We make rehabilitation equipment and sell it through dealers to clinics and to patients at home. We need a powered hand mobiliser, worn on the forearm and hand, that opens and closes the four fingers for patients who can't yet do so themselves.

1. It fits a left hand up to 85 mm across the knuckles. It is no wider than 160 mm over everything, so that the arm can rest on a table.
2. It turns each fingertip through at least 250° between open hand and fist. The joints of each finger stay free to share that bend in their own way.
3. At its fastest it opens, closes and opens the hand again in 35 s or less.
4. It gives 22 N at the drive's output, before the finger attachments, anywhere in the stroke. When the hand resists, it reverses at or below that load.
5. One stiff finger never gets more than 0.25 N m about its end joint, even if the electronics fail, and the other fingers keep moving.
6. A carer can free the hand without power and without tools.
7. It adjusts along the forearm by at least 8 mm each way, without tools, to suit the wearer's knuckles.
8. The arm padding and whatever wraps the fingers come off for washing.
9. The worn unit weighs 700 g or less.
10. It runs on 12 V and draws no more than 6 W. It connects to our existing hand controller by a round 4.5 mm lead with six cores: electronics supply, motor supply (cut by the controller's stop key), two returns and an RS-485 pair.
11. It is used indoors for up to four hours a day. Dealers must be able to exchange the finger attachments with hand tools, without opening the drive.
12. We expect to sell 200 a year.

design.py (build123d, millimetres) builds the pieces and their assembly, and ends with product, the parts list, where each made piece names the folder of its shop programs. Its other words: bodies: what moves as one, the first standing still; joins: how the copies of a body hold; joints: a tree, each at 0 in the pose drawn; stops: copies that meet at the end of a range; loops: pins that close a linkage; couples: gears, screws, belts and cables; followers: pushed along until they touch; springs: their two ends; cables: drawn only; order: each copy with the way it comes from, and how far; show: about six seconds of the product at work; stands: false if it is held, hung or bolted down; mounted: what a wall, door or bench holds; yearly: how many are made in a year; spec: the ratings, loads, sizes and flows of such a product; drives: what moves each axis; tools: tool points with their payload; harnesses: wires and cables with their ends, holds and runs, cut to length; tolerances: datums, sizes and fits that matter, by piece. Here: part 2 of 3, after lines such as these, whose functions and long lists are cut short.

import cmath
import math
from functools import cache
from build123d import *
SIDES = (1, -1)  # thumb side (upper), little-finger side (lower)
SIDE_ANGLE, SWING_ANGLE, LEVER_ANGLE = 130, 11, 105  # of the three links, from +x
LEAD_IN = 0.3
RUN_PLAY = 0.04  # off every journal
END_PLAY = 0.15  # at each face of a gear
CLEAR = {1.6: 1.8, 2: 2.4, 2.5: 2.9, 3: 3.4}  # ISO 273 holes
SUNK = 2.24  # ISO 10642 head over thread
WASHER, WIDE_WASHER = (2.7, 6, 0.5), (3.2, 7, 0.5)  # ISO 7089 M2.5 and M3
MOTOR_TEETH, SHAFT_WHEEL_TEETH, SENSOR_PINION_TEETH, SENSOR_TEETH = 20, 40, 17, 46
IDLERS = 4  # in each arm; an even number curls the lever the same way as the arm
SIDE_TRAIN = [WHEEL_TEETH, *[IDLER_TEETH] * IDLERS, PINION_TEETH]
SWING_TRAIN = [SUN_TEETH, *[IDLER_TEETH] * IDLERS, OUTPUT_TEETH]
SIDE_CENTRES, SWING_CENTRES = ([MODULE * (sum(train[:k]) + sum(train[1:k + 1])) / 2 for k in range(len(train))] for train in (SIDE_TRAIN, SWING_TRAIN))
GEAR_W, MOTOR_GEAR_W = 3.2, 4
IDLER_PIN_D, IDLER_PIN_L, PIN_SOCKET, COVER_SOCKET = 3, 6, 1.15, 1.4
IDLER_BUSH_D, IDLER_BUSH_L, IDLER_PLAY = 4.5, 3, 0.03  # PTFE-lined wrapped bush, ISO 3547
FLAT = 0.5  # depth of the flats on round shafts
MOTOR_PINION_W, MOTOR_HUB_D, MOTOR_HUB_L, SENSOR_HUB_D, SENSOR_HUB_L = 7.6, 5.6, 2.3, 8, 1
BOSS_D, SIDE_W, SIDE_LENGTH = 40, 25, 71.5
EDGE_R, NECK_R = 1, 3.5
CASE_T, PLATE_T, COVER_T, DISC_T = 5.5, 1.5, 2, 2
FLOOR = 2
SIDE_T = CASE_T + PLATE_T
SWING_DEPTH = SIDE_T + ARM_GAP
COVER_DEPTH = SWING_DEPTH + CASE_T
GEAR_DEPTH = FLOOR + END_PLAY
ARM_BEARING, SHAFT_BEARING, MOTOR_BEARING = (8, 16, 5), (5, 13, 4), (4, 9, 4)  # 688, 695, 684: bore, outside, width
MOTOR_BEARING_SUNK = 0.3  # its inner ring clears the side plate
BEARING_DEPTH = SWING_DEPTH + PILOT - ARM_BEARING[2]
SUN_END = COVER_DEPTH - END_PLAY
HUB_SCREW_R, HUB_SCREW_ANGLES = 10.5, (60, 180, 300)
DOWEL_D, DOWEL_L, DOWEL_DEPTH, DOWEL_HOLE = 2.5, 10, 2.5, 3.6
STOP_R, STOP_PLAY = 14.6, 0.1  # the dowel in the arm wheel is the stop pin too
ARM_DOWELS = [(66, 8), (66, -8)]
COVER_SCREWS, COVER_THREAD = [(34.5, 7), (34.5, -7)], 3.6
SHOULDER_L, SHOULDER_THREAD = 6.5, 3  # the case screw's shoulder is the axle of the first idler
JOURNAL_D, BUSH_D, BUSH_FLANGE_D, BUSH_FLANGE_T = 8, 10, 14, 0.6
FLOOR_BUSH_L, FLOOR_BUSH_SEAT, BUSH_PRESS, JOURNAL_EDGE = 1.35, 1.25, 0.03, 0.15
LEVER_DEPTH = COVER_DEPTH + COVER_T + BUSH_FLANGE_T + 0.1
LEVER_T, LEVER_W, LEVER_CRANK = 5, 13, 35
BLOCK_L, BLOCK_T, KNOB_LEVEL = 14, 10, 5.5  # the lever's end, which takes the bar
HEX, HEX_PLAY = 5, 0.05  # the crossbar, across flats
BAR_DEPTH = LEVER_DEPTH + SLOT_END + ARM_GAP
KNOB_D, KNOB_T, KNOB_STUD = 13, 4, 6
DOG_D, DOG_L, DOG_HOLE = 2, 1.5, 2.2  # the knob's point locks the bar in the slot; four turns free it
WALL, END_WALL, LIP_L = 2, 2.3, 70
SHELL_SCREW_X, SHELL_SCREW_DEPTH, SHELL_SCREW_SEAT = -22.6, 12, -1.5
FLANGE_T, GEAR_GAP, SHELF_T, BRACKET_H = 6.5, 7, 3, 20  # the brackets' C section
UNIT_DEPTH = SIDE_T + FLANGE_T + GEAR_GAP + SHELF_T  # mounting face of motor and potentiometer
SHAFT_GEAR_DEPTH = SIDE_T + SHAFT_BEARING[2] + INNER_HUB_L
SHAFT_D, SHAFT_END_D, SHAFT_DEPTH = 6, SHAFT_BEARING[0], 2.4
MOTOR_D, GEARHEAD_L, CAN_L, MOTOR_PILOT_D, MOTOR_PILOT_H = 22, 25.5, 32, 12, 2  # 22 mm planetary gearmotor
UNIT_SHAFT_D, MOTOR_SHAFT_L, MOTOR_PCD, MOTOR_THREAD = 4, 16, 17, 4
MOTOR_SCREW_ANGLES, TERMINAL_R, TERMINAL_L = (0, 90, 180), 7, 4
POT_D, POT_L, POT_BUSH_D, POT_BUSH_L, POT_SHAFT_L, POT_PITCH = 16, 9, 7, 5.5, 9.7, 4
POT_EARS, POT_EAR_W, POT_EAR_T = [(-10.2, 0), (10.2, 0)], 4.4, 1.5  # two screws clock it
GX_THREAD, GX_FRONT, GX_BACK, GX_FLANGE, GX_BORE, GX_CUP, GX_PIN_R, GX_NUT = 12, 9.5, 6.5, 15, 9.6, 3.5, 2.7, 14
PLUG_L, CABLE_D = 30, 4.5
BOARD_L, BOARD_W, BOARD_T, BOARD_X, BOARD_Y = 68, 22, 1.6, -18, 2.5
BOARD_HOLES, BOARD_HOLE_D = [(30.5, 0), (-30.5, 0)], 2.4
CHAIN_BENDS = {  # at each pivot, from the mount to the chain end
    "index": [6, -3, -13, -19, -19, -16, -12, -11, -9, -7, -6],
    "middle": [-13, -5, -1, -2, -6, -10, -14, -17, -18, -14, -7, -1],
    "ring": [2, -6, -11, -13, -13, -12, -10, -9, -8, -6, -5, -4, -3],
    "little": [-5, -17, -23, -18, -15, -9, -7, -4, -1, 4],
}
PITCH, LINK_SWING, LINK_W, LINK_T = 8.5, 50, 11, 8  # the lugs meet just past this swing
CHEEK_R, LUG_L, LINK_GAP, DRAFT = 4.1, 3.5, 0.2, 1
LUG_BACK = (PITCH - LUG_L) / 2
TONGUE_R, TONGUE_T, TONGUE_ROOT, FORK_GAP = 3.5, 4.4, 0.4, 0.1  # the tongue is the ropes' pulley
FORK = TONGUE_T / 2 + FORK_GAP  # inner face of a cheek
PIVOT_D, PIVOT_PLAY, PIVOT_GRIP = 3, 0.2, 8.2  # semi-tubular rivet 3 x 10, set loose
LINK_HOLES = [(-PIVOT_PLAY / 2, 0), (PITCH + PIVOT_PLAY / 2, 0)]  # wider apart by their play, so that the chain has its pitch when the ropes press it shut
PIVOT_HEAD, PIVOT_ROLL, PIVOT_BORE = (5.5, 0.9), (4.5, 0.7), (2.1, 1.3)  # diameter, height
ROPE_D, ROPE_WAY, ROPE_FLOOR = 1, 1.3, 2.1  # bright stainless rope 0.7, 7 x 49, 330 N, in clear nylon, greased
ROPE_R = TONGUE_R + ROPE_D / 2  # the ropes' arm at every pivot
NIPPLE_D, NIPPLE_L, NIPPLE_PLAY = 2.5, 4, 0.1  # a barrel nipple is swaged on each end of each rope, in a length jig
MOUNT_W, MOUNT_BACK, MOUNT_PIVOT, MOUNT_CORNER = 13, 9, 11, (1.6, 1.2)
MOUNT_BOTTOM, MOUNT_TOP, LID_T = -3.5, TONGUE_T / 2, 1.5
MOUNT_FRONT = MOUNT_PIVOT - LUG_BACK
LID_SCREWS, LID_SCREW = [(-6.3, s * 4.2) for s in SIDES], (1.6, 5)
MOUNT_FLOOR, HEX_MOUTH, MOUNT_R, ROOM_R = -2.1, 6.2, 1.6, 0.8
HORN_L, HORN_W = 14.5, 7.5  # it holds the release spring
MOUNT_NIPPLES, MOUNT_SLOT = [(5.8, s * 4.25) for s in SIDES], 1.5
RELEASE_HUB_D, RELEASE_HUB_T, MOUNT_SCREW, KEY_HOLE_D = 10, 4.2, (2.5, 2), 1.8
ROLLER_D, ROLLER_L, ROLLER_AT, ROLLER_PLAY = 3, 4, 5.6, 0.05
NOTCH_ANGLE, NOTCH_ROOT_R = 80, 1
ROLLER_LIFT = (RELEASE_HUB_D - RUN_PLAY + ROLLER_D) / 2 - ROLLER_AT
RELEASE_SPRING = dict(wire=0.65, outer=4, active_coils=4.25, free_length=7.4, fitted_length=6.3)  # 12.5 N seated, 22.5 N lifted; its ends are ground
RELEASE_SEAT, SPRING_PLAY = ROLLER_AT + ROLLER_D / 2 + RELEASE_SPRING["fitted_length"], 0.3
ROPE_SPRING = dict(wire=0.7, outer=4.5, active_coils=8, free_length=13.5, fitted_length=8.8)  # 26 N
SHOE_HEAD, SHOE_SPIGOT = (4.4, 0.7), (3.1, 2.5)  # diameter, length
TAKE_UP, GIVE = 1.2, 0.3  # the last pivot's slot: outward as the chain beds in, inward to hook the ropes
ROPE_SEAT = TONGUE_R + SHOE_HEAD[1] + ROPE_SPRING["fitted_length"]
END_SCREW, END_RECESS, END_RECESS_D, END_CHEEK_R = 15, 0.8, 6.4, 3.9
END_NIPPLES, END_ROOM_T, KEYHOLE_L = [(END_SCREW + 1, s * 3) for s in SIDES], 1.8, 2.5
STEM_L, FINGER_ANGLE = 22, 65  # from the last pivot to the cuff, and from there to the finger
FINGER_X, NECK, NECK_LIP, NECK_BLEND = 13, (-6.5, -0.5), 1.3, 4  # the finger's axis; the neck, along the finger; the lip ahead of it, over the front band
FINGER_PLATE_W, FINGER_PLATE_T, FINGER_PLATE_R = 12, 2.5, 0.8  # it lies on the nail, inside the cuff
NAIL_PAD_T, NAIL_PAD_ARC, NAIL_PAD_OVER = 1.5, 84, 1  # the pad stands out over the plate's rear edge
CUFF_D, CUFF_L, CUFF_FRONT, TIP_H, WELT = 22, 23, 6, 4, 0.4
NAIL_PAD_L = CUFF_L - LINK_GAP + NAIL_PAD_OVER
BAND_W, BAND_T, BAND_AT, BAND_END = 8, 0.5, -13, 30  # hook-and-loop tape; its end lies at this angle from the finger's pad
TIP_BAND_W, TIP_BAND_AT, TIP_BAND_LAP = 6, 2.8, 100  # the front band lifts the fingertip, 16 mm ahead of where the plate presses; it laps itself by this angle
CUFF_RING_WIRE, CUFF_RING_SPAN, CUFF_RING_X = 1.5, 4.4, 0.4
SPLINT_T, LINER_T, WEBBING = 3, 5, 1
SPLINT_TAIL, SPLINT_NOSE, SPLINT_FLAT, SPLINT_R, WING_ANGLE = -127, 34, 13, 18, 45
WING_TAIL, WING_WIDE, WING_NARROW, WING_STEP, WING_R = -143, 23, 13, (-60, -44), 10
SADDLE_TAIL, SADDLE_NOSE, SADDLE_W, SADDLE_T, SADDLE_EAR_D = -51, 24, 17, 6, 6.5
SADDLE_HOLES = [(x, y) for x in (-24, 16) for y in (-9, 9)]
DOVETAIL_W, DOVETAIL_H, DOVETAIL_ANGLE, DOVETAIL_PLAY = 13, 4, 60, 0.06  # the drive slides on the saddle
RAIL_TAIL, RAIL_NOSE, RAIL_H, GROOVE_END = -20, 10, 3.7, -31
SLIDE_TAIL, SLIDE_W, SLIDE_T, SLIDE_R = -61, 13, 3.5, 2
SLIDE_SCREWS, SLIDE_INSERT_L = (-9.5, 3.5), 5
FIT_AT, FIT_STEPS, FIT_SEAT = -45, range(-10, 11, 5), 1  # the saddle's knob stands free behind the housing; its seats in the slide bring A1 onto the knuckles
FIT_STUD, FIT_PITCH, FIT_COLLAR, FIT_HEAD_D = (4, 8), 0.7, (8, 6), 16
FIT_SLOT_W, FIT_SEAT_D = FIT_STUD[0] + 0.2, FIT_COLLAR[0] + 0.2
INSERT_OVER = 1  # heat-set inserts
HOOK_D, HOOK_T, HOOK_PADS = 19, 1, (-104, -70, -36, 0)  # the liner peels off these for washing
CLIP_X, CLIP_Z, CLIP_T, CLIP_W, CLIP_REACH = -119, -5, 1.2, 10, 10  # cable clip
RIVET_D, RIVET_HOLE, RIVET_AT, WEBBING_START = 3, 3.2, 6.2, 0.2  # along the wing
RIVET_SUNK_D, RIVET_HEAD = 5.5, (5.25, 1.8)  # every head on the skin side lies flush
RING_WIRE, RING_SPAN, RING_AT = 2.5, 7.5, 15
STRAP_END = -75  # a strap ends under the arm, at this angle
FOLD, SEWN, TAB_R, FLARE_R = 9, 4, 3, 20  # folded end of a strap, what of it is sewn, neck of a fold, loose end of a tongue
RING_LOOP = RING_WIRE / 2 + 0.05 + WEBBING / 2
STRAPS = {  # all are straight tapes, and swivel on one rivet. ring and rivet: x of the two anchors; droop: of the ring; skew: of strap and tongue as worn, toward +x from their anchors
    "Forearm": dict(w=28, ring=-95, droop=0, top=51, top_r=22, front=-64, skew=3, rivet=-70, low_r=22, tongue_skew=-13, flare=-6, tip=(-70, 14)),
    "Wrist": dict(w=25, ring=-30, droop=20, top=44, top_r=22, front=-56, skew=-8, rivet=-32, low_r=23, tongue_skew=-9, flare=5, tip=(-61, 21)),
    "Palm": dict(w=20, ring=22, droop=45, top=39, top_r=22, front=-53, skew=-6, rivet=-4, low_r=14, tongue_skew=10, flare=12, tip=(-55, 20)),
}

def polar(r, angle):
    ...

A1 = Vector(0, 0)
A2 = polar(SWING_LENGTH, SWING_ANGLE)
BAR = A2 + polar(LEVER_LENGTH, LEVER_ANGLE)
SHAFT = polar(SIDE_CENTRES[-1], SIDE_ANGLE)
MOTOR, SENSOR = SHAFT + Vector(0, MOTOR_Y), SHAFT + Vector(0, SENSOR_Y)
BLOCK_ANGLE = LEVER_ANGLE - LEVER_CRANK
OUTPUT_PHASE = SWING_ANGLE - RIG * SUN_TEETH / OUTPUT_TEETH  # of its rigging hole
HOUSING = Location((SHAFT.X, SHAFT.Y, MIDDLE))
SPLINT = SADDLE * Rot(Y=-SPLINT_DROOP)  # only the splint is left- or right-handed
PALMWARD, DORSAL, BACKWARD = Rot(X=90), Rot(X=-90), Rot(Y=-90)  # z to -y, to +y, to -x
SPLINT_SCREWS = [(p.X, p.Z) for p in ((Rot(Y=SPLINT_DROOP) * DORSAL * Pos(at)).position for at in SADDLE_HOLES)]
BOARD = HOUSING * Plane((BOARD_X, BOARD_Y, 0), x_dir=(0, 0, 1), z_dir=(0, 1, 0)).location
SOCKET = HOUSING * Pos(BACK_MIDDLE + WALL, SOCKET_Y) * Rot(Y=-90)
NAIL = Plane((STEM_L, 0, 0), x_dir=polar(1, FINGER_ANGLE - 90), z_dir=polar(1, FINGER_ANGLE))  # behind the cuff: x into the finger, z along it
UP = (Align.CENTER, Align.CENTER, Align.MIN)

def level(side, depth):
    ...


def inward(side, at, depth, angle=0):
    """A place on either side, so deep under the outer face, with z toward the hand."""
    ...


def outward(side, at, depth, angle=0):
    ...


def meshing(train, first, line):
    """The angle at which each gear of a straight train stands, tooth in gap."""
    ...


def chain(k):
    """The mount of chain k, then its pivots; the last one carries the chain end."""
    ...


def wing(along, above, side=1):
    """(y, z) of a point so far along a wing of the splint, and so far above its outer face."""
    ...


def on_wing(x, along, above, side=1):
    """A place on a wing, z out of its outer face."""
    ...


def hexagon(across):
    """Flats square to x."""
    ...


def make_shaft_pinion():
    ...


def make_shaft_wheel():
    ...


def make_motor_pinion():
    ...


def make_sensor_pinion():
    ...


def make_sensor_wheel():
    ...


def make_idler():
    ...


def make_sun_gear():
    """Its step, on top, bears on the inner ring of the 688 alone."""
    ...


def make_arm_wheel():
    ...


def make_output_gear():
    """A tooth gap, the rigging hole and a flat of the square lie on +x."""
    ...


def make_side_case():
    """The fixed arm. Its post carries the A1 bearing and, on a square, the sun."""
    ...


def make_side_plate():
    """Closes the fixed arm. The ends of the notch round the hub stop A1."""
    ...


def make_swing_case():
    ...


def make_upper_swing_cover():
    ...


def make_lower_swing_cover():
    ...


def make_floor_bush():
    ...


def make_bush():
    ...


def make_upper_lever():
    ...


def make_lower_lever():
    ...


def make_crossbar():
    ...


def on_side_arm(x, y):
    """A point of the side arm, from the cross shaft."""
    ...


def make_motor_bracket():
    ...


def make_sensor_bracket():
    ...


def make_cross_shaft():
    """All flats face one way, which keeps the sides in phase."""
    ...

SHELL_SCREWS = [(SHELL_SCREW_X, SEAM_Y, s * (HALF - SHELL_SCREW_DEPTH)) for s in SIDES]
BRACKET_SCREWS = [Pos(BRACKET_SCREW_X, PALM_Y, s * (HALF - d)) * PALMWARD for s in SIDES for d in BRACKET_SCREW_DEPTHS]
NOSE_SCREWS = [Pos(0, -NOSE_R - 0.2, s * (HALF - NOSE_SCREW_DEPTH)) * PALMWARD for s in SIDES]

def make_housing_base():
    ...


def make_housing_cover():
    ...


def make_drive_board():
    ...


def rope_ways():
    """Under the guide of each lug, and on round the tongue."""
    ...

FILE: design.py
def make_link():
    """A fork, two lugs and a round tongue. What one rope winds onto a tongue the other unwinds, so the sum of the bends stays as it is set."""
    with BuildPart() as hollow:  # room for the next cheek, with a radius at the tongue's root
        with Locations((PITCH, 0, TONGUE_T / 2)):
            Cylinder(CHEEK_R + TONGUE_ROOT, LINK_T, align=UP)
        fillet(hollow.edges().group_by(Axis.Z)[0], TONGUE_ROOT)
    with BuildPart() as link:
        with BuildSketch():  # lugs
            with Locations((PITCH / 2, 0)):
                RectangleRounded(LUG_L, LINK_W, 0.6)
        extrude(amount=LINK_T / 2, taper=DRAFT)
        with Locations((0, 0, FORK)):  # convex cheek
            Cylinder(CHEEK_R, LINK_T / 2 - FORK, align=UP)
        with BuildSketch():  # tongue
            with Locations((PITCH, 0)):
                Circle(TONGUE_R)
                Rectangle(PITCH / 2, 2 * TONGUE_R, align=(Align.MAX, Align.CENTER))
        extrude(amount=TONGUE_T / 2)
        Cylinder(TONGUE_R + LINK_GAP, FORK, align=UP, mode=Mode.SUBTRACT)  # room for the tongue of the link before
        add(hollow.part, mode=Mode.SUBTRACT)
        with Locations(*LINK_HOLES):
            Hole((PIVOT_D + PIVOT_PLAY) / 2)
        extrude(rope_ways(), ROPE_WAY / 2, both=True, mode=Mode.SUBTRACT)
        mirror(about=Plane.XY)
    return link.part


def mount_outline():
    """The block, with the spring's horn on the side away from the hand."""
    with BuildSketch() as outline:
        flank = [(-MOUNT_BACK, MOUNT_W / 2), (MOUNT_FRONT - MOUNT_CORNER[0], MOUNT_W / 2), (MOUNT_FRONT, MOUNT_W / 2 - MOUNT_CORNER[1])]
        Polygon(*[(x, -y) for x, y in flank], *flank[::-1], align=None)
        Rectangle(HORN_W, HORN_L, align=(Align.CENTER, Align.MIN))
        fillet(vertices().group_by(Axis.X)[0], 0.6)
        fillet([v for v in vertices() if abs(abs(v.X) - HORN_W / 2) < 0.01], MOUNT_R)
    return outline.sketch


def release_room():
    """The roller's guide and the spring's room, whose far corners are relieved."""
    width, guide_end = RELEASE_SPRING["outer"] + SPRING_PLAY, ROLLER_AT + ROLLER_LIFT + 0.1
    with BuildSketch() as room:
        with Locations((0, (guide_end + RELEASE_SEAT) / 2)):
            RectangleRounded(width, RELEASE_SEAT - guide_end, ROOM_R)
        with Locations((0, RELEASE_SEAT - ROOM_R)):
            SlotOverall(width + 1, 2 * ROOM_R)
        Rectangle(ROLLER_D + ROLLER_PLAY, guide_end + 1, align=(Align.CENTER, Align.MIN))
    return room.sketch


def make_chain_mount():
    """Open on top for hub, roller, spring and the ropes' nipples."""
    with BuildPart() as mount:
        extrude(Pos(Z=MOUNT_BOTTOM) * mount_outline(), MOUNT_TOP - MOUNT_BOTTOM)
        with Locations((MOUNT_PIVOT, 0)):
            Hole(CHEEK_R + LINK_GAP)
        with BuildSketch():
            add(mount_outline())
            SlotCenterPoint((MOUNT_FRONT, 0), (MOUNT_PIVOT, 0), 2 * TONGUE_R)
            fillet([v for v in vertices() if abs(v.X - MOUNT_FRONT) < 0.01 and abs(v.Y) < CHEEK_R], MOUNT_R)
        extrude(amount=TONGUE_T / 2, both=True)
        with Locations((MOUNT_PIVOT, 0)):
            Hole((PIVOT_D + PIVOT_PLAY / 2) / 2)
        with Locations((0, 0, MOUNT_TOP)):
            CounterSinkHole(RELEASE_HUB_D / 2, RELEASE_HUB_D / 2 + LEAD_IN, MOUNT_TOP - MOUNT_FLOOR, 90)
            Hole(HEX_MOUTH / 2)
            with Locations(*MOUNT_NIPPLES):
                Hole((NIPPLE_D + NIPPLE_PLAY) / 2, MOUNT_TOP - MOUNT_FLOOR)
                Box(MOUNT_PIVOT, MOUNT_SLOT, MOUNT_TOP + ROPE_WAY / 2, align=(Align.MIN, Align.CENTER, Align.MAX), mode=Mode.SUBTRACT)
            with Locations(*LID_SCREWS):
                Hole(LID_SCREW[0] / 2)
        extrude(Pos(Z=MOUNT_FLOOR) * release_room(), MOUNT_TOP - MOUNT_FLOOR, mode=Mode.SUBTRACT)
        with Locations(Pos(0, -MOUNT_W / 2) * PALMWARD):  # the key reaches the hub's set screw
            Hole(KEY_HOLE_D / 2, MOUNT_W / 2)
    return mount.part


def make_mount_lid():
    with BuildPart() as lid:
        extrude(mount_outline(), LID_T)
        Hole(HEX_MOUTH / 2)
        with Locations((MOUNT_PIVOT, 0)):
            Hole(CHEEK_R + 2 * LINK_GAP)
        with Locations(*[(x, y, LID_T) for x, y in LID_SCREWS]):
            CounterSinkHole(CLEAR[LID_SCREW[0]] / 2, SUNK * LID_SCREW[0] / 2, counter_sink_angle=90)
    return lid.part


def release_notch():
    """A vee toward +x, on whose flanks the roller sits."""
    apex = Vector(ROLLER_AT - ROLLER_D / 2 / math.sin(math.radians(NOTCH_ANGLE / 2)), 0)
    with BuildSketch() as notch:
        Polygon(apex, *[apex + polar(RELEASE_HUB_D, -s * NOTCH_ANGLE / 2) for s in SIDES], align=None)
        fillet(vertices().sort_by(Axis.X)[0], NOTCH_ROOT_R)
    return notch.sketch


def make_release_hub():
    """Keyed on the hexagon; a sunk set screw holds it at its place along the bar."""
    with BuildPart() as part:
        Cylinder((RELEASE_HUB_D - RUN_PLAY) / 2, RELEASE_HUB_T)
        extrude(hexagon(HEX + HEX_PLAY), RELEASE_HUB_T, both=True, mode=Mode.SUBTRACT)
        with Locations(Pos(Z=RELEASE_HUB_T / 2), Pos(Z=-RELEASE_HUB_T / 2) * Rot(X=180)):
            CounterSinkHole(HEX / 2, HEX / 2 + LEAD_IN, counter_sink_angle=90)
        extrude(release_notch(), RELEASE_HUB_T, both=True, mode=Mode.SUBTRACT)
        with Locations(Pos(-RELEASE_HUB_D / 2, 0) * BACKWARD):
            Hole(MOUNT_SCREW[0] / 2, RELEASE_HUB_D / 2)
    return part.part


def coil(wire, outer, fitted_length, **_):
    return make_sleeve(outer - 2 * wire, outer, fitted_length)


def make_release_spring():
    return coil(**RELEASE_SPRING)


def make_rope_spring():
    return coil(**ROPE_SPRING)


def make_spring_shoe():
    """Its face bears on the last link's round tongue."""
    with BuildPart() as shoe:
        Cylinder(SHOE_HEAD[0] / 2, SHOE_HEAD[1], align=UP)
        Cylinder(SHOE_SPIGOT[0] / 2, SHOE_HEAD[1] + SHOE_SPIGOT[1], align=UP)
        chamfer(shoe.edges().group_by(Axis.Z)[-1], LEAD_IN)
    return shoe.part


def make_finger_plate():
    """The chain's end: a slotted fork, a stem with the rope spring and the nipples, and a neck with the plate on which the cuff is buttoned."""
    crown = FINGER_X - CUFF_D / 2 + WEBBING
    with BuildPart() as plate:
        with BuildSketch(NAIL.offset(CUFF_FRONT - CUFF_L)):  # the cradle on the nail
            with Locations((FINGER_X, 0)):
                Circle(CUFF_D / 2 - WEBBING)
            with Locations((FINGER_X + FINGER_PLATE_T, 0)):
                Circle(CUFF_D / 2 - WEBBING, mode=Mode.SUBTRACT)
            Rectangle(2 * FINGER_X, FINGER_PLATE_W, mode=Mode.INTERSECT)
            fillet([v for v in vertices() if abs(v.Y) > 1], FINGER_PLATE_R + 0.1)
        extrude(amount=CUFF_L - LINK_GAP)
        fillet(plate.faces().filter_by(NAIL).edges(), FINGER_PLATE_R)
        with BuildSketch():  # stem and neck
            with Locations((LUG_BACK, 0)):
                Rectangle(2 * STEM_L, LINK_W, align=(Align.MIN, Align.CENTER))
            with Locations(Location((STEM_L, 0), FINGER_ANGLE - 90)):
                with Locations((NECK_LIP, 0)):
                    Rectangle(2 * STEM_L, 2 * STEM_L, align=(Align.MIN, Align.CENTER), mode=Mode.SUBTRACT)
                with Locations((crown + FINGER_PLATE_T / 2, NECK[0])):
                    Rectangle(LINK_W, NECK[1] - NECK[0], align=(Align.MAX, Align.MIN))
            fillet([v for v in vertices() if abs(v.Y + LINK_W / 2) < 0.01 and v.X > PITCH], NECK_BLEND)
            fillet([v for v in vertices() if abs(v.Y - LINK_W / 2) < 0.01 and v.X > PITCH], EDGE_R)
            fillet(vertices().group_by(Axis.X)[0], 0.6)
        extrude(amount=LINK_T / 2, both=True)
        Cylinder(END_CHEEK_R, LINK_T)
        with BuildSketch():  # the fork
            with Locations((GIVE, 0)):
                Circle(TONGUE_R + LINK_GAP + 0.1)
            with Locations((LUG_BACK, 0)):
                Rectangle(LINK_W, LINK_W, align=(Align.MAX, Align.CENTER))
        extrude(amount=FORK + 0.05, both=True, mode=Mode.SUBTRACT)
        with BuildSketch():
            with Locations(((GIVE - TAKE_UP) / 2, 0)):
                SlotCenterToCenter(GIVE + TAKE_UP, PIVOT_D + PIVOT_PLAY)
        extrude(amount=LINK_T, both=True, mode=Mode.SUBTRACT)
        with Locations(Pos(ROPE_SEAT, 0) * BACKWARD):
            Cylinder((ROPE_SPRING["outer"] + SPRING_PLAY) / 2, ROPE_SEAT + END_CHEEK_R, align=UP, mode=Mode.SUBTRACT)
        with BuildSketch():  # the ropes pass the spring on both sides
            x, y = END_NIPPLES[0]
            Polygon((0, 0), (ROPE_SEAT, 0), (ROPE_SEAT, y - ROPE_WAY / 2), (x, y - ROPE_WAY / 2), (x, y + ROPE_WAY / 2), (0, ROPE_R + ROPE_D - 0.2), align=None)
            mirror(about=Plane.XZ)
        extrude(amount=END_ROOM_T / 2, both=True, mode=Mode.SUBTRACT)
        with Locations(*END_NIPPLES):  # keyholes from below, which the end screw's washer shuts
            with Locations(Pos(Z=NIPPLE_L / 2) * Rot(X=180)):
                Cylinder(NIPPLE_D / 2 + NIPPLE_PLAY, LINK_T, align=UP, mode=Mode.SUBTRACT)
            Box(KEYHOLE_L, ROPE_WAY, LINK_T, align=(Align.MAX, Align.CENTER, Align.MAX), mode=Mode.SUBTRACT)
        with Locations(Pos(END_SCREW, 0, LINK_T / 2), Pos(END_SCREW, 0, -LINK_T / 2) * Rot(X=180)):
            CounterBoreHole(2.2 / 2, END_RECESS_D / 2, END_RECESS)
    return plate.part


def make_nail_pad():
    with BuildPart() as pad:
        with BuildSketch(Plane.XZ.rotated((0, 0, 180 - NAIL_PAD_ARC / 2))):
            with Locations((CUFF_D / 2 - WEBBING, 0)):
                Rectangle(NAIL_PAD_T, NAIL_PAD_L, align=(Align.MAX, Align.MIN))
        revolve(axis=Axis.Z, revolution_arc=NAIL_PAD_ARC)
    return pad.part


BUTTONHOLE = [CUFF_L - CUFF_FRONT + z + s * 0.1 for z, s in zip(NECK, (-1, 1))]
BUTTONHOLE_ANGLE = 24  # on each side of the seam


def make_cuff_sleeve():
    """A closed tube, with its seam on the plate's back. Its buttonhole stretches over the plate, so that it comes off for washing."""
    with BuildPart() as sleeve:
        with BuildSketch():
            Circle(CUFF_D / 2)
            Circle(CUFF_D / 2 - WEBBING, mode=Mode.SUBTRACT)
        extrude(amount=CUFF_L)
        with BuildSketch(Plane.XY.offset(BUTTONHOLE[0])):
            Polygon(A1, *[polar(CUFF_D, 180 - s * BUTTONHOLE_ANGLE) for s in SIDES], align=None)
        extrude(amount=BUTTONHOLE[1] - BUTTONHOLE[0], mode=Mode.SUBTRACT)
    return sleeve.part


TIP_R = ((CUFF_D / 2 + WELT) ** 2 + TIP_H ** 2) / (2 * TIP_H)


def make_cuff_tip():
    with BuildPart() as tip:
        with BuildSketch(Plane.XZ):
            with Locations((0, TIP_H - TIP_R)):
                Circle(TIP_R)
                Circle(TIP_R - WEBBING, mode=Mode.SUBTRACT)
            Rectangle(CUFF_D, CUFF_D, align=Align.MIN, mode=Mode.INTERSECT)
        revolve(axis=Axis.Z)
    return tip.part


# ================================================================ webbing and splint
def straights(course, off=0):
    """A course is a list of (centre, radius): a strip runs round each in turn, leftward if the radius is positive.
    Gives each straight as (start, end, heading), so far off the strip's middle."""
    found = []
    for (a, ra), (b, rb) in zip(course, course[1:]):
        heading = math.degrees(math.atan2((b - a).Y, (b - a).X) - math.asin((rb - ra) / (b - a).length))
        found.append((a + polar(ra + off, heading - 90), b + polar(rb + off, heading - 90), heading))
    return found


def turns(course):
    """The angle of each bend of a course."""
    headings = [s[2] for s in straights(course)]
    return [(b - a) % math.copysign(360, r) for a, b, (_, r) in zip(headings, headings[1:], course[1:])]


def strip_section(course, thickness):
    with BuildSketch() as section:
        with BuildLine():
            faces = [straights(course, off) for off in (thickness / 2, -thickness / 2)]
            for face in faces:
                for start, end, _ in face:
                    Line(start, end)
                for (_, end, heading), (start, _, _) in zip(face, face[1:]):
                    TangentArc(end, start, tangent=polar(1, heading))
            Line(faces[0][0][0], faces[1][0][0])
            Line(faces[0][-1][1], faces[1][-1][1])
        make_face()
    return section.sketch


def webbing(course, width, rivet=None, thickness=WEBBING):
    """A tape that lies square on a course in the YZ plane."""
    with BuildPart() as strip:
        extrude(Plane.YZ * strip_section(course, thickness), width / 2, both=True)
        if rivet:
            with Locations(rivet):
                Hole(RIVET_HOLE / 2, 3 * WEBBING)
    return strip.part


def skew_webbing(course, width, anchor, skew, rivet=None):
    """A straight tape with square ends, wound along a course in the YZ plane at a steady skew. Its middle passes x = 0 at the anchor, so far along the course."""
    run, stretches = -anchor, []
    for (start, end, heading), turn, (centre, r) in zip(straights(course), [*turns(course), 0], course[1:]):
        stretches.append([(run, start, heading), (run := run + (end - start).length, end, heading)])
        if turn:
            stretches.append([(run + math.radians(a) * r, centre + polar(r, heading - 90 + a), heading + a) for a in (turn * k / 8 for k in range(9))])
            run = stretches[-1][-1][0]
    with BuildPart() as strip:
        for stations in stretches:
            for along, p, heading in stations:
                square_end = along in (-anchor, run)
                across = Pos(along * math.tan(math.radians(skew)), p.X, p.Y) * Rot(X=heading - 90) * Rot(Y=skew * square_end)
                with BuildSketch(Plane(across)):
                    Rectangle(width if square_end else width / math.cos(math.radians(skew)), WEBBING)
            loft()
        if rivet:
            with Locations(rivet):
                Hole(RIVET_HOLE / 2, 3 * WEBBING)
    return strip.part


RING_BAR = wing(RING_AT, RING_LOOP + WEBBING / 2)  # the bar that the tab holds


def strap_run(name):
    """Sewn round the ring's free bar, then over the arm, down its front and under it, inside the tongue, which closes on it by hook and loop."""
    s, (low, _) = STRAPS[name], tongue_run(name)[0][1]
    bar, r = RING_BAR + polar(RING_SPAN, WING_ANGLE + 90 + s["droop"]), s["low_r"] - WEBBING
    course = [(bar, RING_LOOP), (Vector(s["front"] + s["top_r"], s["top"] - s["top_r"]), s["top_r"]), (low, r), (low + polar(r, STRAP_END) + polar(2, STRAP_END + 90), 0)]
    start, _, heading = straights(course)[0]
    end = start + polar(FOLD, heading) + polar(WEBBING + 0.05, heading + 90)
    return [(end, 0), (end - polar(SEWN, heading) + polar(TAB_R, heading + 90), -TAB_R), *course], s["w"], FOLD + math.pi * RING_LOOP / 2, s["skew"]


def tongue_run(name):
    """Riveted to the lower wing, then under the arm and up over the strap."""
    s = STRAPS[name]
    r, front, way = s["low_r"], s["front"] - WEBBING, wing(1, 0, -1) - wing(0, 0, -1)
    centre = wing(0, WEBBING / 2 - r, -1)
    centre += way * ((front + r - centre.X) / way.X)
    course = [(wing(WEBBING_START, WEBBING / 2, -1), 0), (centre, -r), (Vector(front - FLARE_R, s["flare"]), FLARE_R), (Vector(*s["tip"]), 0)]
    return course, s["w"], RIVET_AT - WEBBING_START, s["tongue_skew"]


def tab_run(name):
    """Doubled round the ring's other bar, and riveted to the upper wing."""
    course = [(wing(WEBBING_START, WEBBING / 2), 0), (RING_BAR, -RING_LOOP), (wing(RIVET_AT + 3, 1.5 * WEBBING + 0.05 + TAB_R), TAB_R), (wing(WEBBING_START, 1.5 * WEBBING + 0.05), 0)]
    return course, STRAPS[name]["w"]


def band_run():
    """The free end lies back on the band, which runs through the ring, round plate and finger, and is sewn to the ring's other bar."""
    finger, r, lap, loop = Vector(FINGER_X, 0), (CUFF_D + BAND_T) / 2, BAND_T + 0.05, (CUFF_RING_WIRE + BAND_T) / 2 + 0.05
    bars = [(Vector(CUFF_RING_X, s * CUFF_RING_SPAN / 2), loop) for s in SIDES]
    free_end = [(finger + polar(r + lap, BAND_END) + polar(2, BAND_END - 90), 0), (finger, r + lap)]
    course = [*free_end, bars[0], (finger, -r), bars[1], (finger + polar(r + lap + 0.1, 210), 0)]
    return course, BAND_W


def tip_band_run():
    """Once round plate and finger, then up onto its own end under the finger's pad."""
    finger, r, lap, step_r, end = Vector(FINGER_X, 0), (CUFF_D + BAND_T) / 2, BAND_T + 0.05, 3, TIP_BAND_LAP / 2
    step = (finger + polar(r + lap + 0.05 - step_r, -end), step_r)
    course = [(finger + polar(r, 5 - end) + polar(1, -end - 85), 0), (finger, r), step, (finger, r + lap), (finger + polar(r + lap, end - 5) + polar(1, end + 85), 0)]
    return course, TIP_BAND_W


def make_cuff_band():
    return webbing(*band_run(), thickness=BAND_T)


def make_tip_band():
    return webbing(*tip_band_run(), thickness=BAND_T)


def make_forearm_tab():
    return webbing(*tab_run("Forearm"), on_wing(0, RIVET_AT, 0))


def make_wrist_tab():
    return webbing(*tab_run("Wrist"), on_wing(0, RIVET_AT, 0))


def make_palm_tab():
    return webbing(*tab_run("Palm"), on_wing(0, RIVET_AT, 0))


def make_forearm_strap():
    return skew_webbing(*strap_run("Forearm"))


def make_wrist_strap():
    return skew_webbing(*strap_run("Wrist"))


def make_palm_strap():
    return skew_webbing(*strap_run("Palm"))


def make_forearm_tongue():
    return skew_webbing(*tongue_run("Forearm"), on_wing(0, RIVET_AT, 0, -1))


def make_wrist_tongue():
    return skew_webbing(*tongue_run("Wrist"), on_wing(0, RIVET_AT, 0, -1))


def make_palm_tongue():
    return skew_webbing(*tongue_run("Palm"), on_wing(0, RIVET_AT, 0, -1))

def wing_outline():
    """Wide on the forearm, narrow on wrist and hand."""
    with BuildSketch() as outline:
        Polygon((SPLINT_TAIL, 0), (SPLINT_NOSE, 0), (SPLINT_NOSE, WING_NARROW), (WING_STEP[1], WING_NARROW), (WING_STEP[0], WING_WIDE), (WING_TAIL, WING_WIDE), align=None)
        fillet([v for v in outline.vertices() if v.Y > 1], WING_R)
    return outline.sketch


def trough(under, thickness):
    """A flat back, two bends and two wings, so far under the splint's outer face."""
    with BuildPart() as part:
        with BuildSketch(Plane.XY.offset(SPLINT_FLAT)) as edge:
            with Locations((SPLINT_TAIL, -under)):
                Rectangle(SPLINT_NOSE - SPLINT_TAIL, thickness, align=(Align.MIN, Align.MAX))
        extrude(amount=-SPLINT_FLAT)
        revolve(edge.sketch.faces(), Axis((0, -SPLINT_R, SPLINT_FLAT), (1, 0, 0)), WING_ANGLE)
        extrude(on_wing(0, 0, -under) * Rot(X=180) * wing_outline(), thickness)
        mirror(about=Plane.XY)
    return part.part


RIVET_PLACES = [(s[anchor], side) for anchor, side in (("ring", 1), ("rivet", -1)) for s in STRAPS.values()]
RIVET_SEATS = [on_wing(x, RIVET_AT, -SPLINT_T, side) * Rot(X=180) for x, side in RIVET_PLACES]
SPLINT_SCREW_SEATS = [Pos(x, -SPLINT_T, z) * PALMWARD for x, z in SPLINT_SCREWS]


def make_splint():
    with BuildPart() as splint:
        add(trough(0, SPLINT_T))
        with Locations(*SPLINT_SCREW_SEATS):
            CounterSinkHole(CLEAR[3] / 2, SUNK * 3 / 2, counter_sink_angle=90)
        with Locations(Pos(CLIP_X, 0, CLIP_Z + CLIP_REACH) * DORSAL):
            Hole((3 + INSERT_OVER) / 2)
        with Locations(*RIVET_SEATS):
            CounterSinkHole(RIVET_HOLE / 2, RIVET_SUNK_D / 2, 2 * SPLINT_T, 90)
    return splint.part


def make_liner():
    return trough(SPLINT_T, LINER_T)


def dovetail(height=DOVETAIL_H, play=0):
    """The saddle's groove, or the slide's rail in it, hanging from z = 0 across x."""
    slope = 1 / math.tan(math.radians(DOVETAIL_ANGLE))
    neck = DOVETAIL_W / 2 - DOVETAIL_H * slope - play
    with BuildSketch(Plane.YZ) as section:
        flank = [(neck + height * slope, -height), (neck, 0)]
        Polygon(*flank, *[(-y, z) for y, z in flank[::-1]], align=None)
    return section.sketch


def make_saddle():
    """Its groove is shut at the rear."""
    with BuildPart() as saddle:
        with BuildSketch():
            with Locations(((SADDLE_TAIL + SADDLE_NOSE) / 2, 0)):
                RectangleRounded(SADDLE_NOSE - SADDLE_TAIL, SADDLE_W, 1)
            with Locations(*SADDLE_HOLES):
                Circle(SADDLE_EAR_D / 2)
            fillet([v for v in vertices() if min(abs(v.X - x) for x, _ in SADDLE_HOLES) < SADDLE_EAR_D / 2 and abs(abs(v.Y) - SADDLE_W / 2) < 0.01], NECK_R)
        extrude(amount=SADDLE_T)
        groove = Pos(GROOVE_END, 0, SADDLE_T) * dovetail()
        extrude(groove, SADDLE_NOSE - GROOVE_END, dir=(1, 0, 0), mode=Mode.SUBTRACT)
        revolve(split(groove, Plane.XZ, mode=Mode.PRIVATE).faces(), Axis((GROOVE_END, 0, 0), (0, 0, 1)), mode=Mode.SUBTRACT)
        with Locations(*SADDLE_HOLES):
            Hole(3 / 2)
        with Locations((FIT_AT, 0)):
            Hole(FIT_STUD[0] / 2)
    return saddle.part


def fit_slot():
    with BuildSketch() as slot:
        with Locations((FIT_AT, 0)):
            SlotCenterToCenter(FIT_STEPS[-1] - FIT_STEPS[0], FIT_SLOT_W)
    return slot.sketch


def make_slide():
    """Screwed under the housing. The knob's collar locks it in one of five seats; with the knob eased, the ends of the slot keep the drive on the splint."""
    with BuildPart() as slide:
        extrude(Pos(RAIL_TAIL, 0) * dovetail(RAIL_H, DOVETAIL_PLAY), RAIL_NOSE - RAIL_TAIL, dir=(1, 0, 0))
        with BuildSketch():  # round corners lead the rail in
            with Locations(((RAIL_TAIL + RAIL_NOSE) / 2, 0)):
                RectangleRounded(RAIL_NOSE - RAIL_TAIL, SLIDE_W, SLIDE_R)
        extrude(amount=-RAIL_H, mode=Mode.INTERSECT)
        with BuildSketch():
            with Locations(((SLIDE_TAIL + RAIL_NOSE) / 2, 0)):
                RectangleRounded(RAIL_NOSE - SLIDE_TAIL, SLIDE_W, SLIDE_R)
        extrude(amount=SLIDE_T)
        extrude(fit_slot(), SLIDE_T, mode=Mode.SUBTRACT)
        with Locations(*[(FIT_AT + step, 0, SLIDE_T) for step in FIT_STEPS]):
            Hole(FIT_SEAT_D / 2, FIT_SEAT)
        with Locations(*[Pos(x, 0, -RAIL_H) * Rot(X=180) for x in SLIDE_SCREWS]):
            CounterSinkHole(CLEAR[3] / 2, SUNK * 3 / 2, counter_sink_angle=90)
    return slide.part


# ================================================================ bought parts
PAN_HEADS = {2: (4, 1.6), 2.2: (4.2, 1.8), 2.5: (5, 2.1), 3: (5.6, 2.4)}  # diameter, height


@cache
def make_pan_screw(d, length):
    head_d, head_h = PAN_HEADS[d]
    with BuildPart() as screw:
        Cylinder(head_d / 2, head_h, align=UP)
        fillet(screw.edges().group_by(Axis.Z)[-1], 0.6 * head_h)
        with Locations((0, 0, -length)):
            Cylinder(d / 2, length, align=UP)
        with BuildSketch(Plane.XY.offset(head_h)):
            Rectangle(d, d / 4)
            Rectangle(d / 4, d)
        extrude(amount=-0.6 * head_h, mode=Mode.SUBTRACT)
    return screw.part


@cache
def make_sunk_screw(d, length):
    with BuildPart() as screw:
        Cone(d / 2, SUNK * d / 2, (SUNK - 1) * d / 2, align=(Align.CENTER, Align.CENTER, Align.MAX))
        with Locations((0, 0, -length)):
            Cylinder(d / 2, length, align=UP)
        extrude(hexagon(0.62 * d), -0.45 * d, mode=Mode.SUBTRACT)
    return screw.part


@cache
def make_set_screw(d, length):
    with BuildPart() as screw:
        with Locations((0, 0, -length)):
            Cylinder(d / 2, length, align=UP)
        chamfer(screw.edges().group_by(Axis.Z)[0], 0.12 * d)
        extrude(hexagon(d / 2), -d / 2, mode=Mode.SUBTRACT)
    return screw.part


@cache
def make_rope_nipple():
    with BuildPart() as nipple:
        Cylinder(NIPPLE_D / 2, NIPPLE_L)
        chamfer(nipple.edges().filter_by(GeomType.CIRCLE), LEAD_IN)
        with Locations(BACKWARD):
            Hole(ROPE_D / 2)
    return nipple.part


@cache
def make_case_screw():
    with BuildPart() as screw:
        add(make_pan_screw(2.5, SHOULDER_L))
        Cylinder(IDLER_PIN_D / 2 - 0.005, SHOULDER_L, align=(Align.CENTER, Align.CENTER, Align.MAX))
        Cylinder(2 / 2, SHOULDER_L + SHOULDER_THREAD, align=(Align.CENTER, Align.CENTER, Align.MAX))
    return screw.part


@cache
def make_pin(d, length):
    with BuildPart() as pin:
        Cylinder(d / 2, length, align=UP)
        chamfer(pin.edges().filter_by(GeomType.CIRCLE), d / 10)
    return pin.part


@cache
def make_link_rivet():
    """Semi-tubular rivet, as set."""
    with BuildPart() as rivet:
        Cylinder(PIVOT_D / 2, PIVOT_GRIP)
        for side, (d, height) in zip(SIDES, (PIVOT_HEAD, PIVOT_ROLL)):
            with Locations((0, 0, side * (PIVOT_GRIP + height) / 2)):
                Cylinder(d / 2, height)
        rims = rivet.edges().group_by(Axis.Z)
        fillet(rims[0] + rims[-1], 0.5)
        with Locations((0, 0, -PIVOT_GRIP / 2 - PIVOT_ROLL[1])):
            Hole(PIVOT_BORE[0] / 2, PIVOT_BORE[1])
    return rivet.part


@cache
def make_sleeve(bore, outside, length):
    """Washers, bushes and the rings of bearings."""
    with BuildPart() as sleeve:
        Cylinder(outside / 2, length, align=UP)
        Hole(bore / 2)
    return sleeve.part


def make_inner_ring(bore, outside, width):
    return make_sleeve(bore, bore + 0.32 * (outside - bore), width)


def make_outer_ring(bore, outside, width):
    return make_sleeve(bore + 0.32 * (outside - bore) + 0.1, outside, width)


@cache
def make_insert(d, length):
    with BuildPart() as insert:
        Cylinder((d + INSERT_OVER) / 2, length, align=(Align.CENTER, Align.CENTER, Align.MAX))
        Hole(d / 2)
    return insert.part


@cache
def make_nut(d, across, height):
    with BuildPart() as nut:
        with BuildSketch():
            RegularPolygon(across / 2, 6, major_radius=False)
            Circle(d / 2, mode=Mode.SUBTRACT)
        extrude(amount=height)
    return nut.part


@cache
def make_rivet(grip):
    """Countersunk solid rivet, as set."""
    with BuildPart() as rivet:
        Cylinder(RIVET_HEAD[0] / 2, RIVET_HEAD[1], align=UP)
        fillet(rivet.edges().group_by(Axis.Z)[-1], RIVET_HEAD[1] - 0.1)
        with Locations((0, 0, -grip)):
            Cylinder(RIVET_D / 2, grip, align=UP)
            Cone(RIVET_SUNK_D / 2, RIVET_D / 2, (RIVET_SUNK_D - RIVET_D) / 2, align=UP)
    return rivet.part


@cache
def make_wire_ring(wire, span, width):
    """A closed oblong ring; one bar lies on the x axis, the other at y = span."""
    with BuildPart() as ring:
        with BuildSketch(mode=Mode.PRIVATE) as middle:
            with Locations((0, span / 2)):
                RectangleRounded(width + 2 * wire, span, wire)
        with BuildSketch(Plane.YZ):
            Circle(wire / 2)
        sweep(path=middle.sketch.wire())
    return ring.part


@cache
def make_hook_pad():
    with BuildPart() as pad:
        Cylinder(HOOK_D / 2, HOOK_T, align=UP)
    return pad.part


def make_strap_ring(name):
    return make_wire_ring(RING_WIRE, RING_SPAN, STRAPS[name]["w"] + 0.5)


def knurled_head(d):
    with BuildPart() as head:
        Cylinder(d / 2, KNOB_T, align=UP)
        chamfer(head.edges().filter_by(GeomType.CIRCLE), 0.6)
        with PolarLocations(d / 2, 30):
            Box(0.5, 0.5, KNOB_T, rotation=(0, 0, 45), align=UP, mode=Mode.SUBTRACT)
    return head.part


@cache
def make_knob():
    with BuildPart() as knob:
        add(knurled_head(KNOB_D))
        Cylinder(3 / 2, KNOB_STUD, align=(Align.CENTER, Align.CENTER, Align.MAX))
        Cylinder(DOG_D / 2, KNOB_STUD + DOG_L, align=(Align.CENTER, Align.CENTER, Align.MAX))
        chamfer(knob.edges().group_by(Axis.Z)[0], LEAD_IN)
    return knob.part


def make_saddle_knob():
    with BuildPart() as knob:
        with Locations((0, 0, FIT_COLLAR[1])):
            add(knurled_head(FIT_HEAD_D))
        Cylinder(FIT_COLLAR[0] / 2, FIT_COLLAR[1], align=UP)
        Cylinder(FIT_STUD[0] / 2, FIT_STUD[1], align=(Align.CENTER, Align.CENTER, Align.MAX))
        chamfer(knob.edges().group_by(Axis.Z)[0], LEAD_IN)
    return knob.part


def make_gearhead():
    with BuildPart() as head:
        with Locations((0, 0, -GEARHEAD_L)):
            Cylinder(MOTOR_D / 2, GEARHEAD_L, align=UP)
        chamfer(head.edges().filter_by(GeomType.CIRCLE), LEAD_IN)
        Cylinder(MOTOR_PILOT_D / 2, MOTOR_PILOT_H, align=UP)
        with PolarLocations(MOTOR_PCD / 2, 4):
            Hole(2.5 / 2, MOTOR_THREAD)
        Hole(UNIT_SHAFT_D / 2 + 0.02, MOTOR_THREAD + 2)
    return head.part


def make_motor():
    with BuildPart() as motor:
        with Locations((0, 0, -GEARHEAD_L - CAN_L)):
            Cylinder(MOTOR_D / 2 - 0.05, CAN_L, align=UP)
            fillet(motor.edges().group_by(Axis.Z)[0], 0.6)
            Cylinder(3.5, 4)  # rear bearing
            with GridLocations(2 * TERMINAL_R, 1, 2, 1):
                Box(0.5, 2, 2 * TERMINAL_L)
    return motor.part


def make_unit_shaft(length, plain):
    """Shaft of the gearhead or the potentiometer, with its flat."""
    with BuildPart() as shaft:
        with Locations((0, 0, -MOTOR_THREAD - 2)):
            Cylinder(UNIT_SHAFT_D / 2 - 0.01, length + MOTOR_THREAD + 2, align=UP)
        chamfer(shaft.edges().group_by(Axis.Z)[-1], LEAD_IN)
        with Locations((UNIT_SHAFT_D - FLAT - 0.01, 0, plain)):
            Box(UNIT_SHAFT_D, UNIT_SHAFT_D, length, align=UP, mode=Mode.SUBTRACT)
    return shaft.part


def make_potentiometer():
    with BuildPart() as pot:
        with Locations((0, 0, -POT_L)):
            Cylinder(POT_D / 2, POT_L, align=UP)
            with GridLocations(1, POT_PITCH, 1, 3):
                Box(2, 0.5, 2 * TERMINAL_L)
        with BuildSketch():
            SlotCenterPoint((0, 0), POT_EARS[1], POT_EAR_W)
            with Locations(*POT_EARS):
                Circle(2.2 / 2, mode=Mode.SUBTRACT)
        extrude(amount=-POT_EAR_T)
        Cylinder(POT_BUSH_D / 2, POT_BUSH_L, align=UP)
        Hole(UNIT_SHAFT_D / 2 + 0.02, MOTOR_THREAD + 2)
    return pot.part


GX_PINS = [*[polar(GX_PIN_R, 126 + 72 * k) for k in range(5)], Vector(0, 0)]


def make_socket():
    with BuildPart() as socket:
        with Locations((0, 0, -GX_BACK)):
            Cylinder(GX_THREAD / 2, GX_BACK + GX_FRONT, align=UP)
        Cylinder(GX_FLANGE / 2, 2, align=(Align.CENTER, Align.CENTER, Align.MAX))
        with Locations((0, 0, 1)):
            Cylinder(GX_BORE / 2, GX_FRONT, align=UP, mode=Mode.SUBTRACT)
            with Locations((0, GX_BORE / 2)):  # keyway
                Box(2.2, 1.2, GX_FRONT, align=UP, mode=Mode.SUBTRACT)
        with Locations(*[(p.X, p.Y, -GX_BACK - GX_CUP) for p in GX_PINS]):
            Cylinder(0.45, GX_CUP + GX_BACK + GX_FRONT - 2, align=UP)
    return socket.part


def make_plug():
    """Moulded GX12 plug with its screwed ring, drawn from the socket's origin."""
    with BuildPart() as plug:
        with BuildSketch(Plane.XZ):
            ring, nose = GX_FLANGE / 2, GX_BORE / 2 - 0.15
            Polygon((0, 1), (nose, 1), (nose, GX_FRONT), (GX_THREAD / 2, GX_FRONT), (GX_THREAD / 2, 4.5), (ring, 4.5), (ring, 13), (ring - 1, 13),
                    (ring - 1, PLUG_L - 9), (CABLE_D / 2 + 1.2, PLUG_L), (0, PLUG_L), align=None)
        revolve(axis=Axis.Z)
        with Locations(*GX_PINS):
            Hole(0.5, GX_FRONT - 1)
    return plug.part


CLIP_R = (CABLE_D + CLIP_T) / 2


def make_cable_clip():
    course = [(Vector(CLIP_REACH + 5, CLIP_T / 2), 0), (Vector(0, CLIP_R + CLIP_T / 2), -CLIP_R), (Vector(CLIP_R + 1.7, 1.5 * CLIP_T + 1.6), 1.5), (Vector(CLIP_REACH + 5, 1.5 * CLIP_T + 0.1), 0)]
    with BuildPart() as clip:
        extrude(Plane.XZ * strip_section(course, CLIP_T), CLIP_W / 2, both=True)
        with Locations((CLIP_REACH, 0)):
            Hole(RIVET_HOLE / 2)
    return clip.part


# ================================================================ assembly
SIDE_PHASES = meshing(SIDE_TRAIN, SWING_ANGLE, SIDE_ANGLE)
SWING_PHASES = meshing(SWING_TRAIN, SIDE_ANGLE, SWING_ANGLE)
SHAFT_PHASE = SIDE_PHASES[-1]
MOTOR_PHASE = meshing([SHAFT_WHEEL_TEETH, MOTOR_TEETH], SHAFT_PHASE, 90)[1]
SENSOR_PHASE = meshing([SENSOR_PINION_TEETH, SENSOR_TEETH], SHAFT_PHASE, 90)[1]
IDLER_PLACES = [(s, arm, polar(centres[k], angle), depth, phases[k]) for s in SIDES
                for arm, centres, angle, depth, phases in (("side", SIDE_CENTRES, SIDE_ANGLE, 0, SIDE_PHASES), ("swing", SWING_CENTRES, SWING_ANGLE, SWING_DEPTH, SWING_PHASES))
                for k in range(1, IDLERS + 1)]
CHAINS = [chain(k) for k in range(len(CHAIN_BENDS))]
MOUNTS, CHAIN_ENDS = [c[0] for c in CHAINS], [c[-1] for c in CHAINS]
NAILS = [end * NAIL.location for end in CHAIN_ENDS]
CASE_SCREW = polar(SIDE_CENTRES[1], SIDE_ANGLE)
MOTOR_PLACE, SENSOR_PLACE = outward(1, MOTOR, UNIT_DEPTH, 90), outward(-1, SENSOR, UNIT_DEPTH)
RINGS = {name: SPLINT * Pos(s["ring"], RING_BAR.X, RING_BAR.Y) * Rot(X=WING_ANGLE + 90 + s["droop"]) for name, s in STRAPS.items()}

if __name__ == "__main__":
    side_case, side_plate, swing_case, floor_bush, bush = make_side_case(), make_side_plate(), make_swing_case(), make_floor_bush(), make_bush()
    idler, arm_wheel, sun_gear, output_gear, shaft_pinion = make_idler(), make_arm_wheel(), make_sun_gear(), make_output_gear(), make_shaft_pinion()
    chain_link, chain_mount, finger_plate = make_link(), make_chain_mount(), make_finger_plate()
    mount_lid, release_hub, spring_shoe = make_mount_lid(), make_release_hub(), make_spring_shoe()
    cuff_sleeve, cuff_tip, cuff_band, tip_band, nail_pad = make_cuff_sleeve(), make_cuff_tip(), make_cuff_band(), make_tip_band(), make_nail_pad()
    assembly = Compound(children=[
        HOUSING * make_housing_base(),  # Housing base-1
        HOUSING * make_housing_cover(),  # Housing cover-1
        inward(1, SHAFT, SIDE_T) * make_motor_bracket(),  # Motor bracket-1
        inward(-1, SHAFT, SIDE_T) * make_sensor_bracket(),  # Sensor bracket-1
        *[HOUSING * place * make_pan_screw(3, 8) for place in BRACKET_SCREWS],  # Bracket screw
        *[HOUSING * place * make_pan_screw(3, 6) for place in NOSE_SCREWS],  # Nose screw
        *[HOUSING * Pos(x, SHELL_SCREW_SEAT, z) * PALMWARD * make_pan_screw(2.2, 13) for x, _, z in SHELL_SCREWS],  # Housing screw
        outward(1, MOTOR, UNIT_DEPTH) * make_gearhead(),  # Gearhead-1
        MOTOR_PLACE * make_motor(),  # Motor-1
        outward(1, MOTOR, UNIT_DEPTH, MOTOR_PHASE) * make_unit_shaft(MOTOR_SHAFT_L, MOTOR_PILOT_H + END_PLAY),  # Motor shaft-1
        *[outward(1, MOTOR + polar(MOTOR_PCD / 2, a), UNIT_DEPTH - SHELF_T) * make_pan_screw(2.5, 6) for a in MOTOR_SCREW_ANGLES],  # Motor screw
        outward(1, MOTOR, SHAFT_GEAR_DEPTH + MOTOR_PINION_W, MOTOR_PHASE) * make_motor_pinion(),  # Motor pinion-1
        inward(1, MOTOR, SIDE_T + MOTOR_BEARING_SUNK) * make_inner_ring(*MOTOR_BEARING),  # Motor bearing inner-1
        inward(1, MOTOR, SIDE_T + MOTOR_BEARING_SUNK) * make_outer_ring(*MOTOR_BEARING),  # Motor bearing outer-1
        inward(-1, SHAFT, SHAFT_DEPTH, SHAFT_PHASE) * make_cross_shaft(),  # Cross shaft-1
        outward(1, SHAFT, SHAFT_GEAR_DEPTH + MOTOR_GEAR_W, SHAFT_PHASE) * make_shaft_wheel(),  # Shaft wheel-1
        *[inward(s, SHAFT, GEAR_DEPTH, SHAFT_PHASE) * shaft_pinion for s in SIDES],  # Shaft pinion
        outward(-1, SHAFT, SHAFT_GEAR_DEPTH + GEAR_W, SHAFT_PHASE) * make_sensor_pinion(),  # Sensor pinion-1
        *[inward(s, SHAFT, SIDE_T) * make_inner_ring(*SHAFT_BEARING) for s in SIDES],  # Shaft bearing inner
        *[inward(s, SHAFT, SIDE_T) * make_outer_ring(*SHAFT_BEARING) for s in SIDES],  # Shaft bearing outer
        SENSOR_PLACE * make_potentiometer(),  # Potentiometer-1
        outward(-1, SENSOR, UNIT_DEPTH, SENSOR_PHASE) * make_unit_shaft(POT_SHAFT_L, POT_BUSH_L + END_PLAY),  # Potentiometer shaft-1
        *[SENSOR_PLACE * Pos(x, y, -POT_EAR_T) * Rot(X=180) * make_pan_screw(2, 5) for x, y in POT_EARS],  # Potentiometer screw
        inward(-1, SENSOR, SHAFT_GEAR_DEPTH, SENSOR_PHASE) * make_sensor_wheel(),  # Sensor wheel-1
        BOARD * make_drive_board(),  # Drive board-1
        *[BOARD * Pos(x, y, BOARD_T) * make_pan_screw(2.2, 6.5) for x, y in BOARD_HOLES],  # Board screw
        SOCKET * make_socket(),  # Socket-1
        SOCKET * Pos(0, 0, WALL) * make_nut(GX_THREAD, GX_NUT, 2),  # Socket nut-1
        SOCKET * make_plug(),  # Plug-1
        *[inward(s, A1, 0, SIDE_ANGLE) * side_case for s in SIDES],  # Side case
        *[Location((0, 0, z), (0, 0, SIDE_ANGLE)) * side_plate for z in (level(1, SIDE_T), level(-1, CASE_T))],  # Side plate
        *[inward(s, SHAFT + on_side_arm(*d), DOWEL_DEPTH) * make_pin(DOWEL_D, DOWEL_L) for s in SIDES for d in ARM_DOWELS],  # Arm dowel
        *[outward(s, polar(SIDE_LENGTH, SIDE_ANGLE), 0) * make_pan_screw(2.5, 12) for s in SIDES],  # Tail screw
        *[outward(s, CASE_SCREW, 0) * make_case_screw() for s in SIDES],  # Case screw
        *[inward(s, CASE_SCREW, SIDE_T, SIDE_ANGLE + 90) * make_nut(2, 4, 1.6) for s in SIDES],  # Case nut
        *[inward(s, polar(x, SIDE_ANGLE), SIDE_T - IDLER_PIN_L) * make_pin(IDLER_PIN_D, IDLER_PIN_L) for s in SIDES for x in SIDE_CENTRES[2:-1]],  # Side pin
        *[inward(s, at, depth + GEAR_DEPTH, phase) * idler for s, _, at, depth, phase in IDLER_PLACES],  # Idler
        *[inward(s, at, depth + GEAR_DEPTH + (GEAR_W - IDLER_BUSH_L) / 2) * make_sleeve(IDLER_PIN_D + IDLER_PLAY, IDLER_BUSH_D, IDLER_BUSH_L) for s, _, at, depth, _ in IDLER_PLACES],  # Idler bush
        *[inward(s, A1, GEAR_DEPTH, SWING_ANGLE) * arm_wheel for s in SIDES],  # Arm wheel
        *[inward(s, A1, BEARING_DEPTH) * make_inner_ring(*ARM_BEARING) for s in SIDES],  # Arm bearing inner
        *[inward(s, A1, BEARING_DEPTH) * make_outer_ring(*ARM_BEARING) for s in SIDES],  # Arm bearing outer
        *[outward(s, A1, SUN_END, SIDE_ANGLE) * sun_gear for s in SIDES],  # Sun gear
        *[inward(s, A1, SUN_END) * make_sleeve(*WASHER) for s in SIDES],  # Sun washer
        *[inward(s, A1, SUN_END + WASHER[2]) * make_pan_screw(2.5, 6) for s in SIDES],  # Sun screw
        *[inward(s, A1, SWING_DEPTH, SWING_ANGLE) * swing_case for s in SIDES],  # Swing case
        inward(1, A1, COVER_DEPTH, SWING_ANGLE) * make_upper_swing_cover(),  # Upper swing cover-1
        inward(-1, A1, COVER_DEPTH, SWING_ANGLE) * make_lower_swing_cover(),  # Lower swing cover-1
        *[inward(s, polar(-STOP_R, SWING_ANGLE), DOWEL_DEPTH) * make_pin(DOWEL_D, DOWEL_L) for s in SIDES],  # Stop pin
        *[inward(s, polar(x, SWING_ANGLE), SWING_DEPTH + FLOOR - PIN_SOCKET) * make_pin(IDLER_PIN_D, IDLER_PIN_L) for s in SIDES for x in SWING_CENTRES[1:-1]],  # Swing pin
        *[inward(s, polar(HUB_SCREW_R, SWING_ANGLE + a), COVER_DEPTH + COVER_T + DISC_T) * make_sunk_screw(2.5, 14) for s in SIDES for a in HUB_SCREW_ANGLES],  # Hub screw
        *[inward(s, A1, COVER_DEPTH + COVER_T, SWING_ANGLE) * Pos(x, y) * make_sunk_screw(2, 5) for s in SIDES for x, y in COVER_SCREWS],  # Cover screw
        *[outward(s, A2, COVER_DEPTH + COVER_T + BUSH_FLANGE_T) * bush for s in SIDES],  # Bush
        *[outward(s, A2, SWING_DEPTH + FLOOR - FLOOR_BUSH_SEAT + FLOOR_BUSH_L) * floor_bush for s in SIDES],  # Floor bush
        *[inward(s, A2, SWING_DEPTH + GEAR_DEPTH, OUTPUT_PHASE) * output_gear for s in SIDES],  # Output gear
        inward(1, A2, LEVER_DEPTH, BLOCK_ANGLE) * make_upper_lever(),  # Upper lever-1
        inward(-1, A2, LEVER_DEPTH, BLOCK_ANGLE) * make_lower_lever(),  # Lower lever-1
        *[inward(s, A2, LEVER_DEPTH + LEVER_T) * make_sunk_screw(3, 8) for s in SIDES],  # Lever screw
        *[inward(s, BAR, LEVER_DEPTH + KNOB_LEVEL, BLOCK_ANGLE) * Pos(HEX / 2 + KNOB_STUD, 0) * Rot(Y=90) * make_knob() for s in SIDES],  # Knob
        inward(-1, BAR, BAR_DEPTH, BLOCK_ANGLE - 90) * make_crossbar(),  # Crossbar-1
        *[m * chain_mount for m in MOUNTS],  # Chain mount
        *[m * Rot(Z=90) * release_hub for m in MOUNTS],  # Release hub
        *[m * Pos(0, -HEX / 2 - MOUNT_SCREW[1]) * PALMWARD * make_set_screw(*MOUNT_SCREW) for m in MOUNTS],  # Mount screw
        *[m * Pos(0, ROLLER_AT, -ROLLER_L / 2) * make_pin(ROLLER_D, ROLLER_L) for m in MOUNTS],  # Release roller
        *[m * Pos(0, ROLLER_AT + ROLLER_D / 2) * DORSAL * make_release_spring() for m in MOUNTS],  # Release spring
        *[m * Pos(Z=MOUNT_TOP) * mount_lid for m in MOUNTS],  # Mount lid
        *[m * Pos(x, y, MOUNT_TOP + LID_T) * make_sunk_screw(*LID_SCREW) for m in MOUNTS for x, y in LID_SCREWS],  # Lid screw
        *[pivot * chain_link for c in CHAINS for pivot in c[1:-1]],  # Link
        *[pivot * make_link_rivet() for c in CHAINS for pivot in c[1:]],  # Link rivet
        *[place * Pos(at) * make_rope_nipple() for c in CHAINS for place, spots in ((c[0], MOUNT_NIPPLES), (c[-1], END_NIPPLES)) for at in spots],  # Rope nipple
        *[end * Pos(ROPE_SEAT, 0) * BACKWARD * make_rope_spring() for end in CHAIN_ENDS],  # Rope spring
        *[end * Pos(TONGUE_R, 0) * Rot(Y=90) * spring_shoe for end in CHAIN_ENDS],  # Spring shoe
        *[end * Pos(END_SCREW, 0, LINK_T / 2 - END_RECESS) * make_pan_screw(2, 10) for end in CHAIN_ENDS],  # End screw
        *[end * Pos(END_SCREW, 0, END_RECESS - LINK_T / 2) * Rot(X=180) * make_sleeve(*WASHER) for end in CHAIN_ENDS],  # End washer
        *[end * Pos(END_SCREW, 0, END_RECESS - LINK_T / 2 - WASHER[2]) * Rot(X=180) * make_nut(2, 4, 1.6) for end in CHAIN_ENDS],  # End nut
        *[end * finger_plate for end in CHAIN_ENDS],  # Finger plate

        *[n * Pos(FINGER_X + FINGER_PLATE_T, 0, CUFF_FRONT - CUFF_L - NAIL_PAD_OVER) * nail_pad for n in NAILS],  # Nail pad
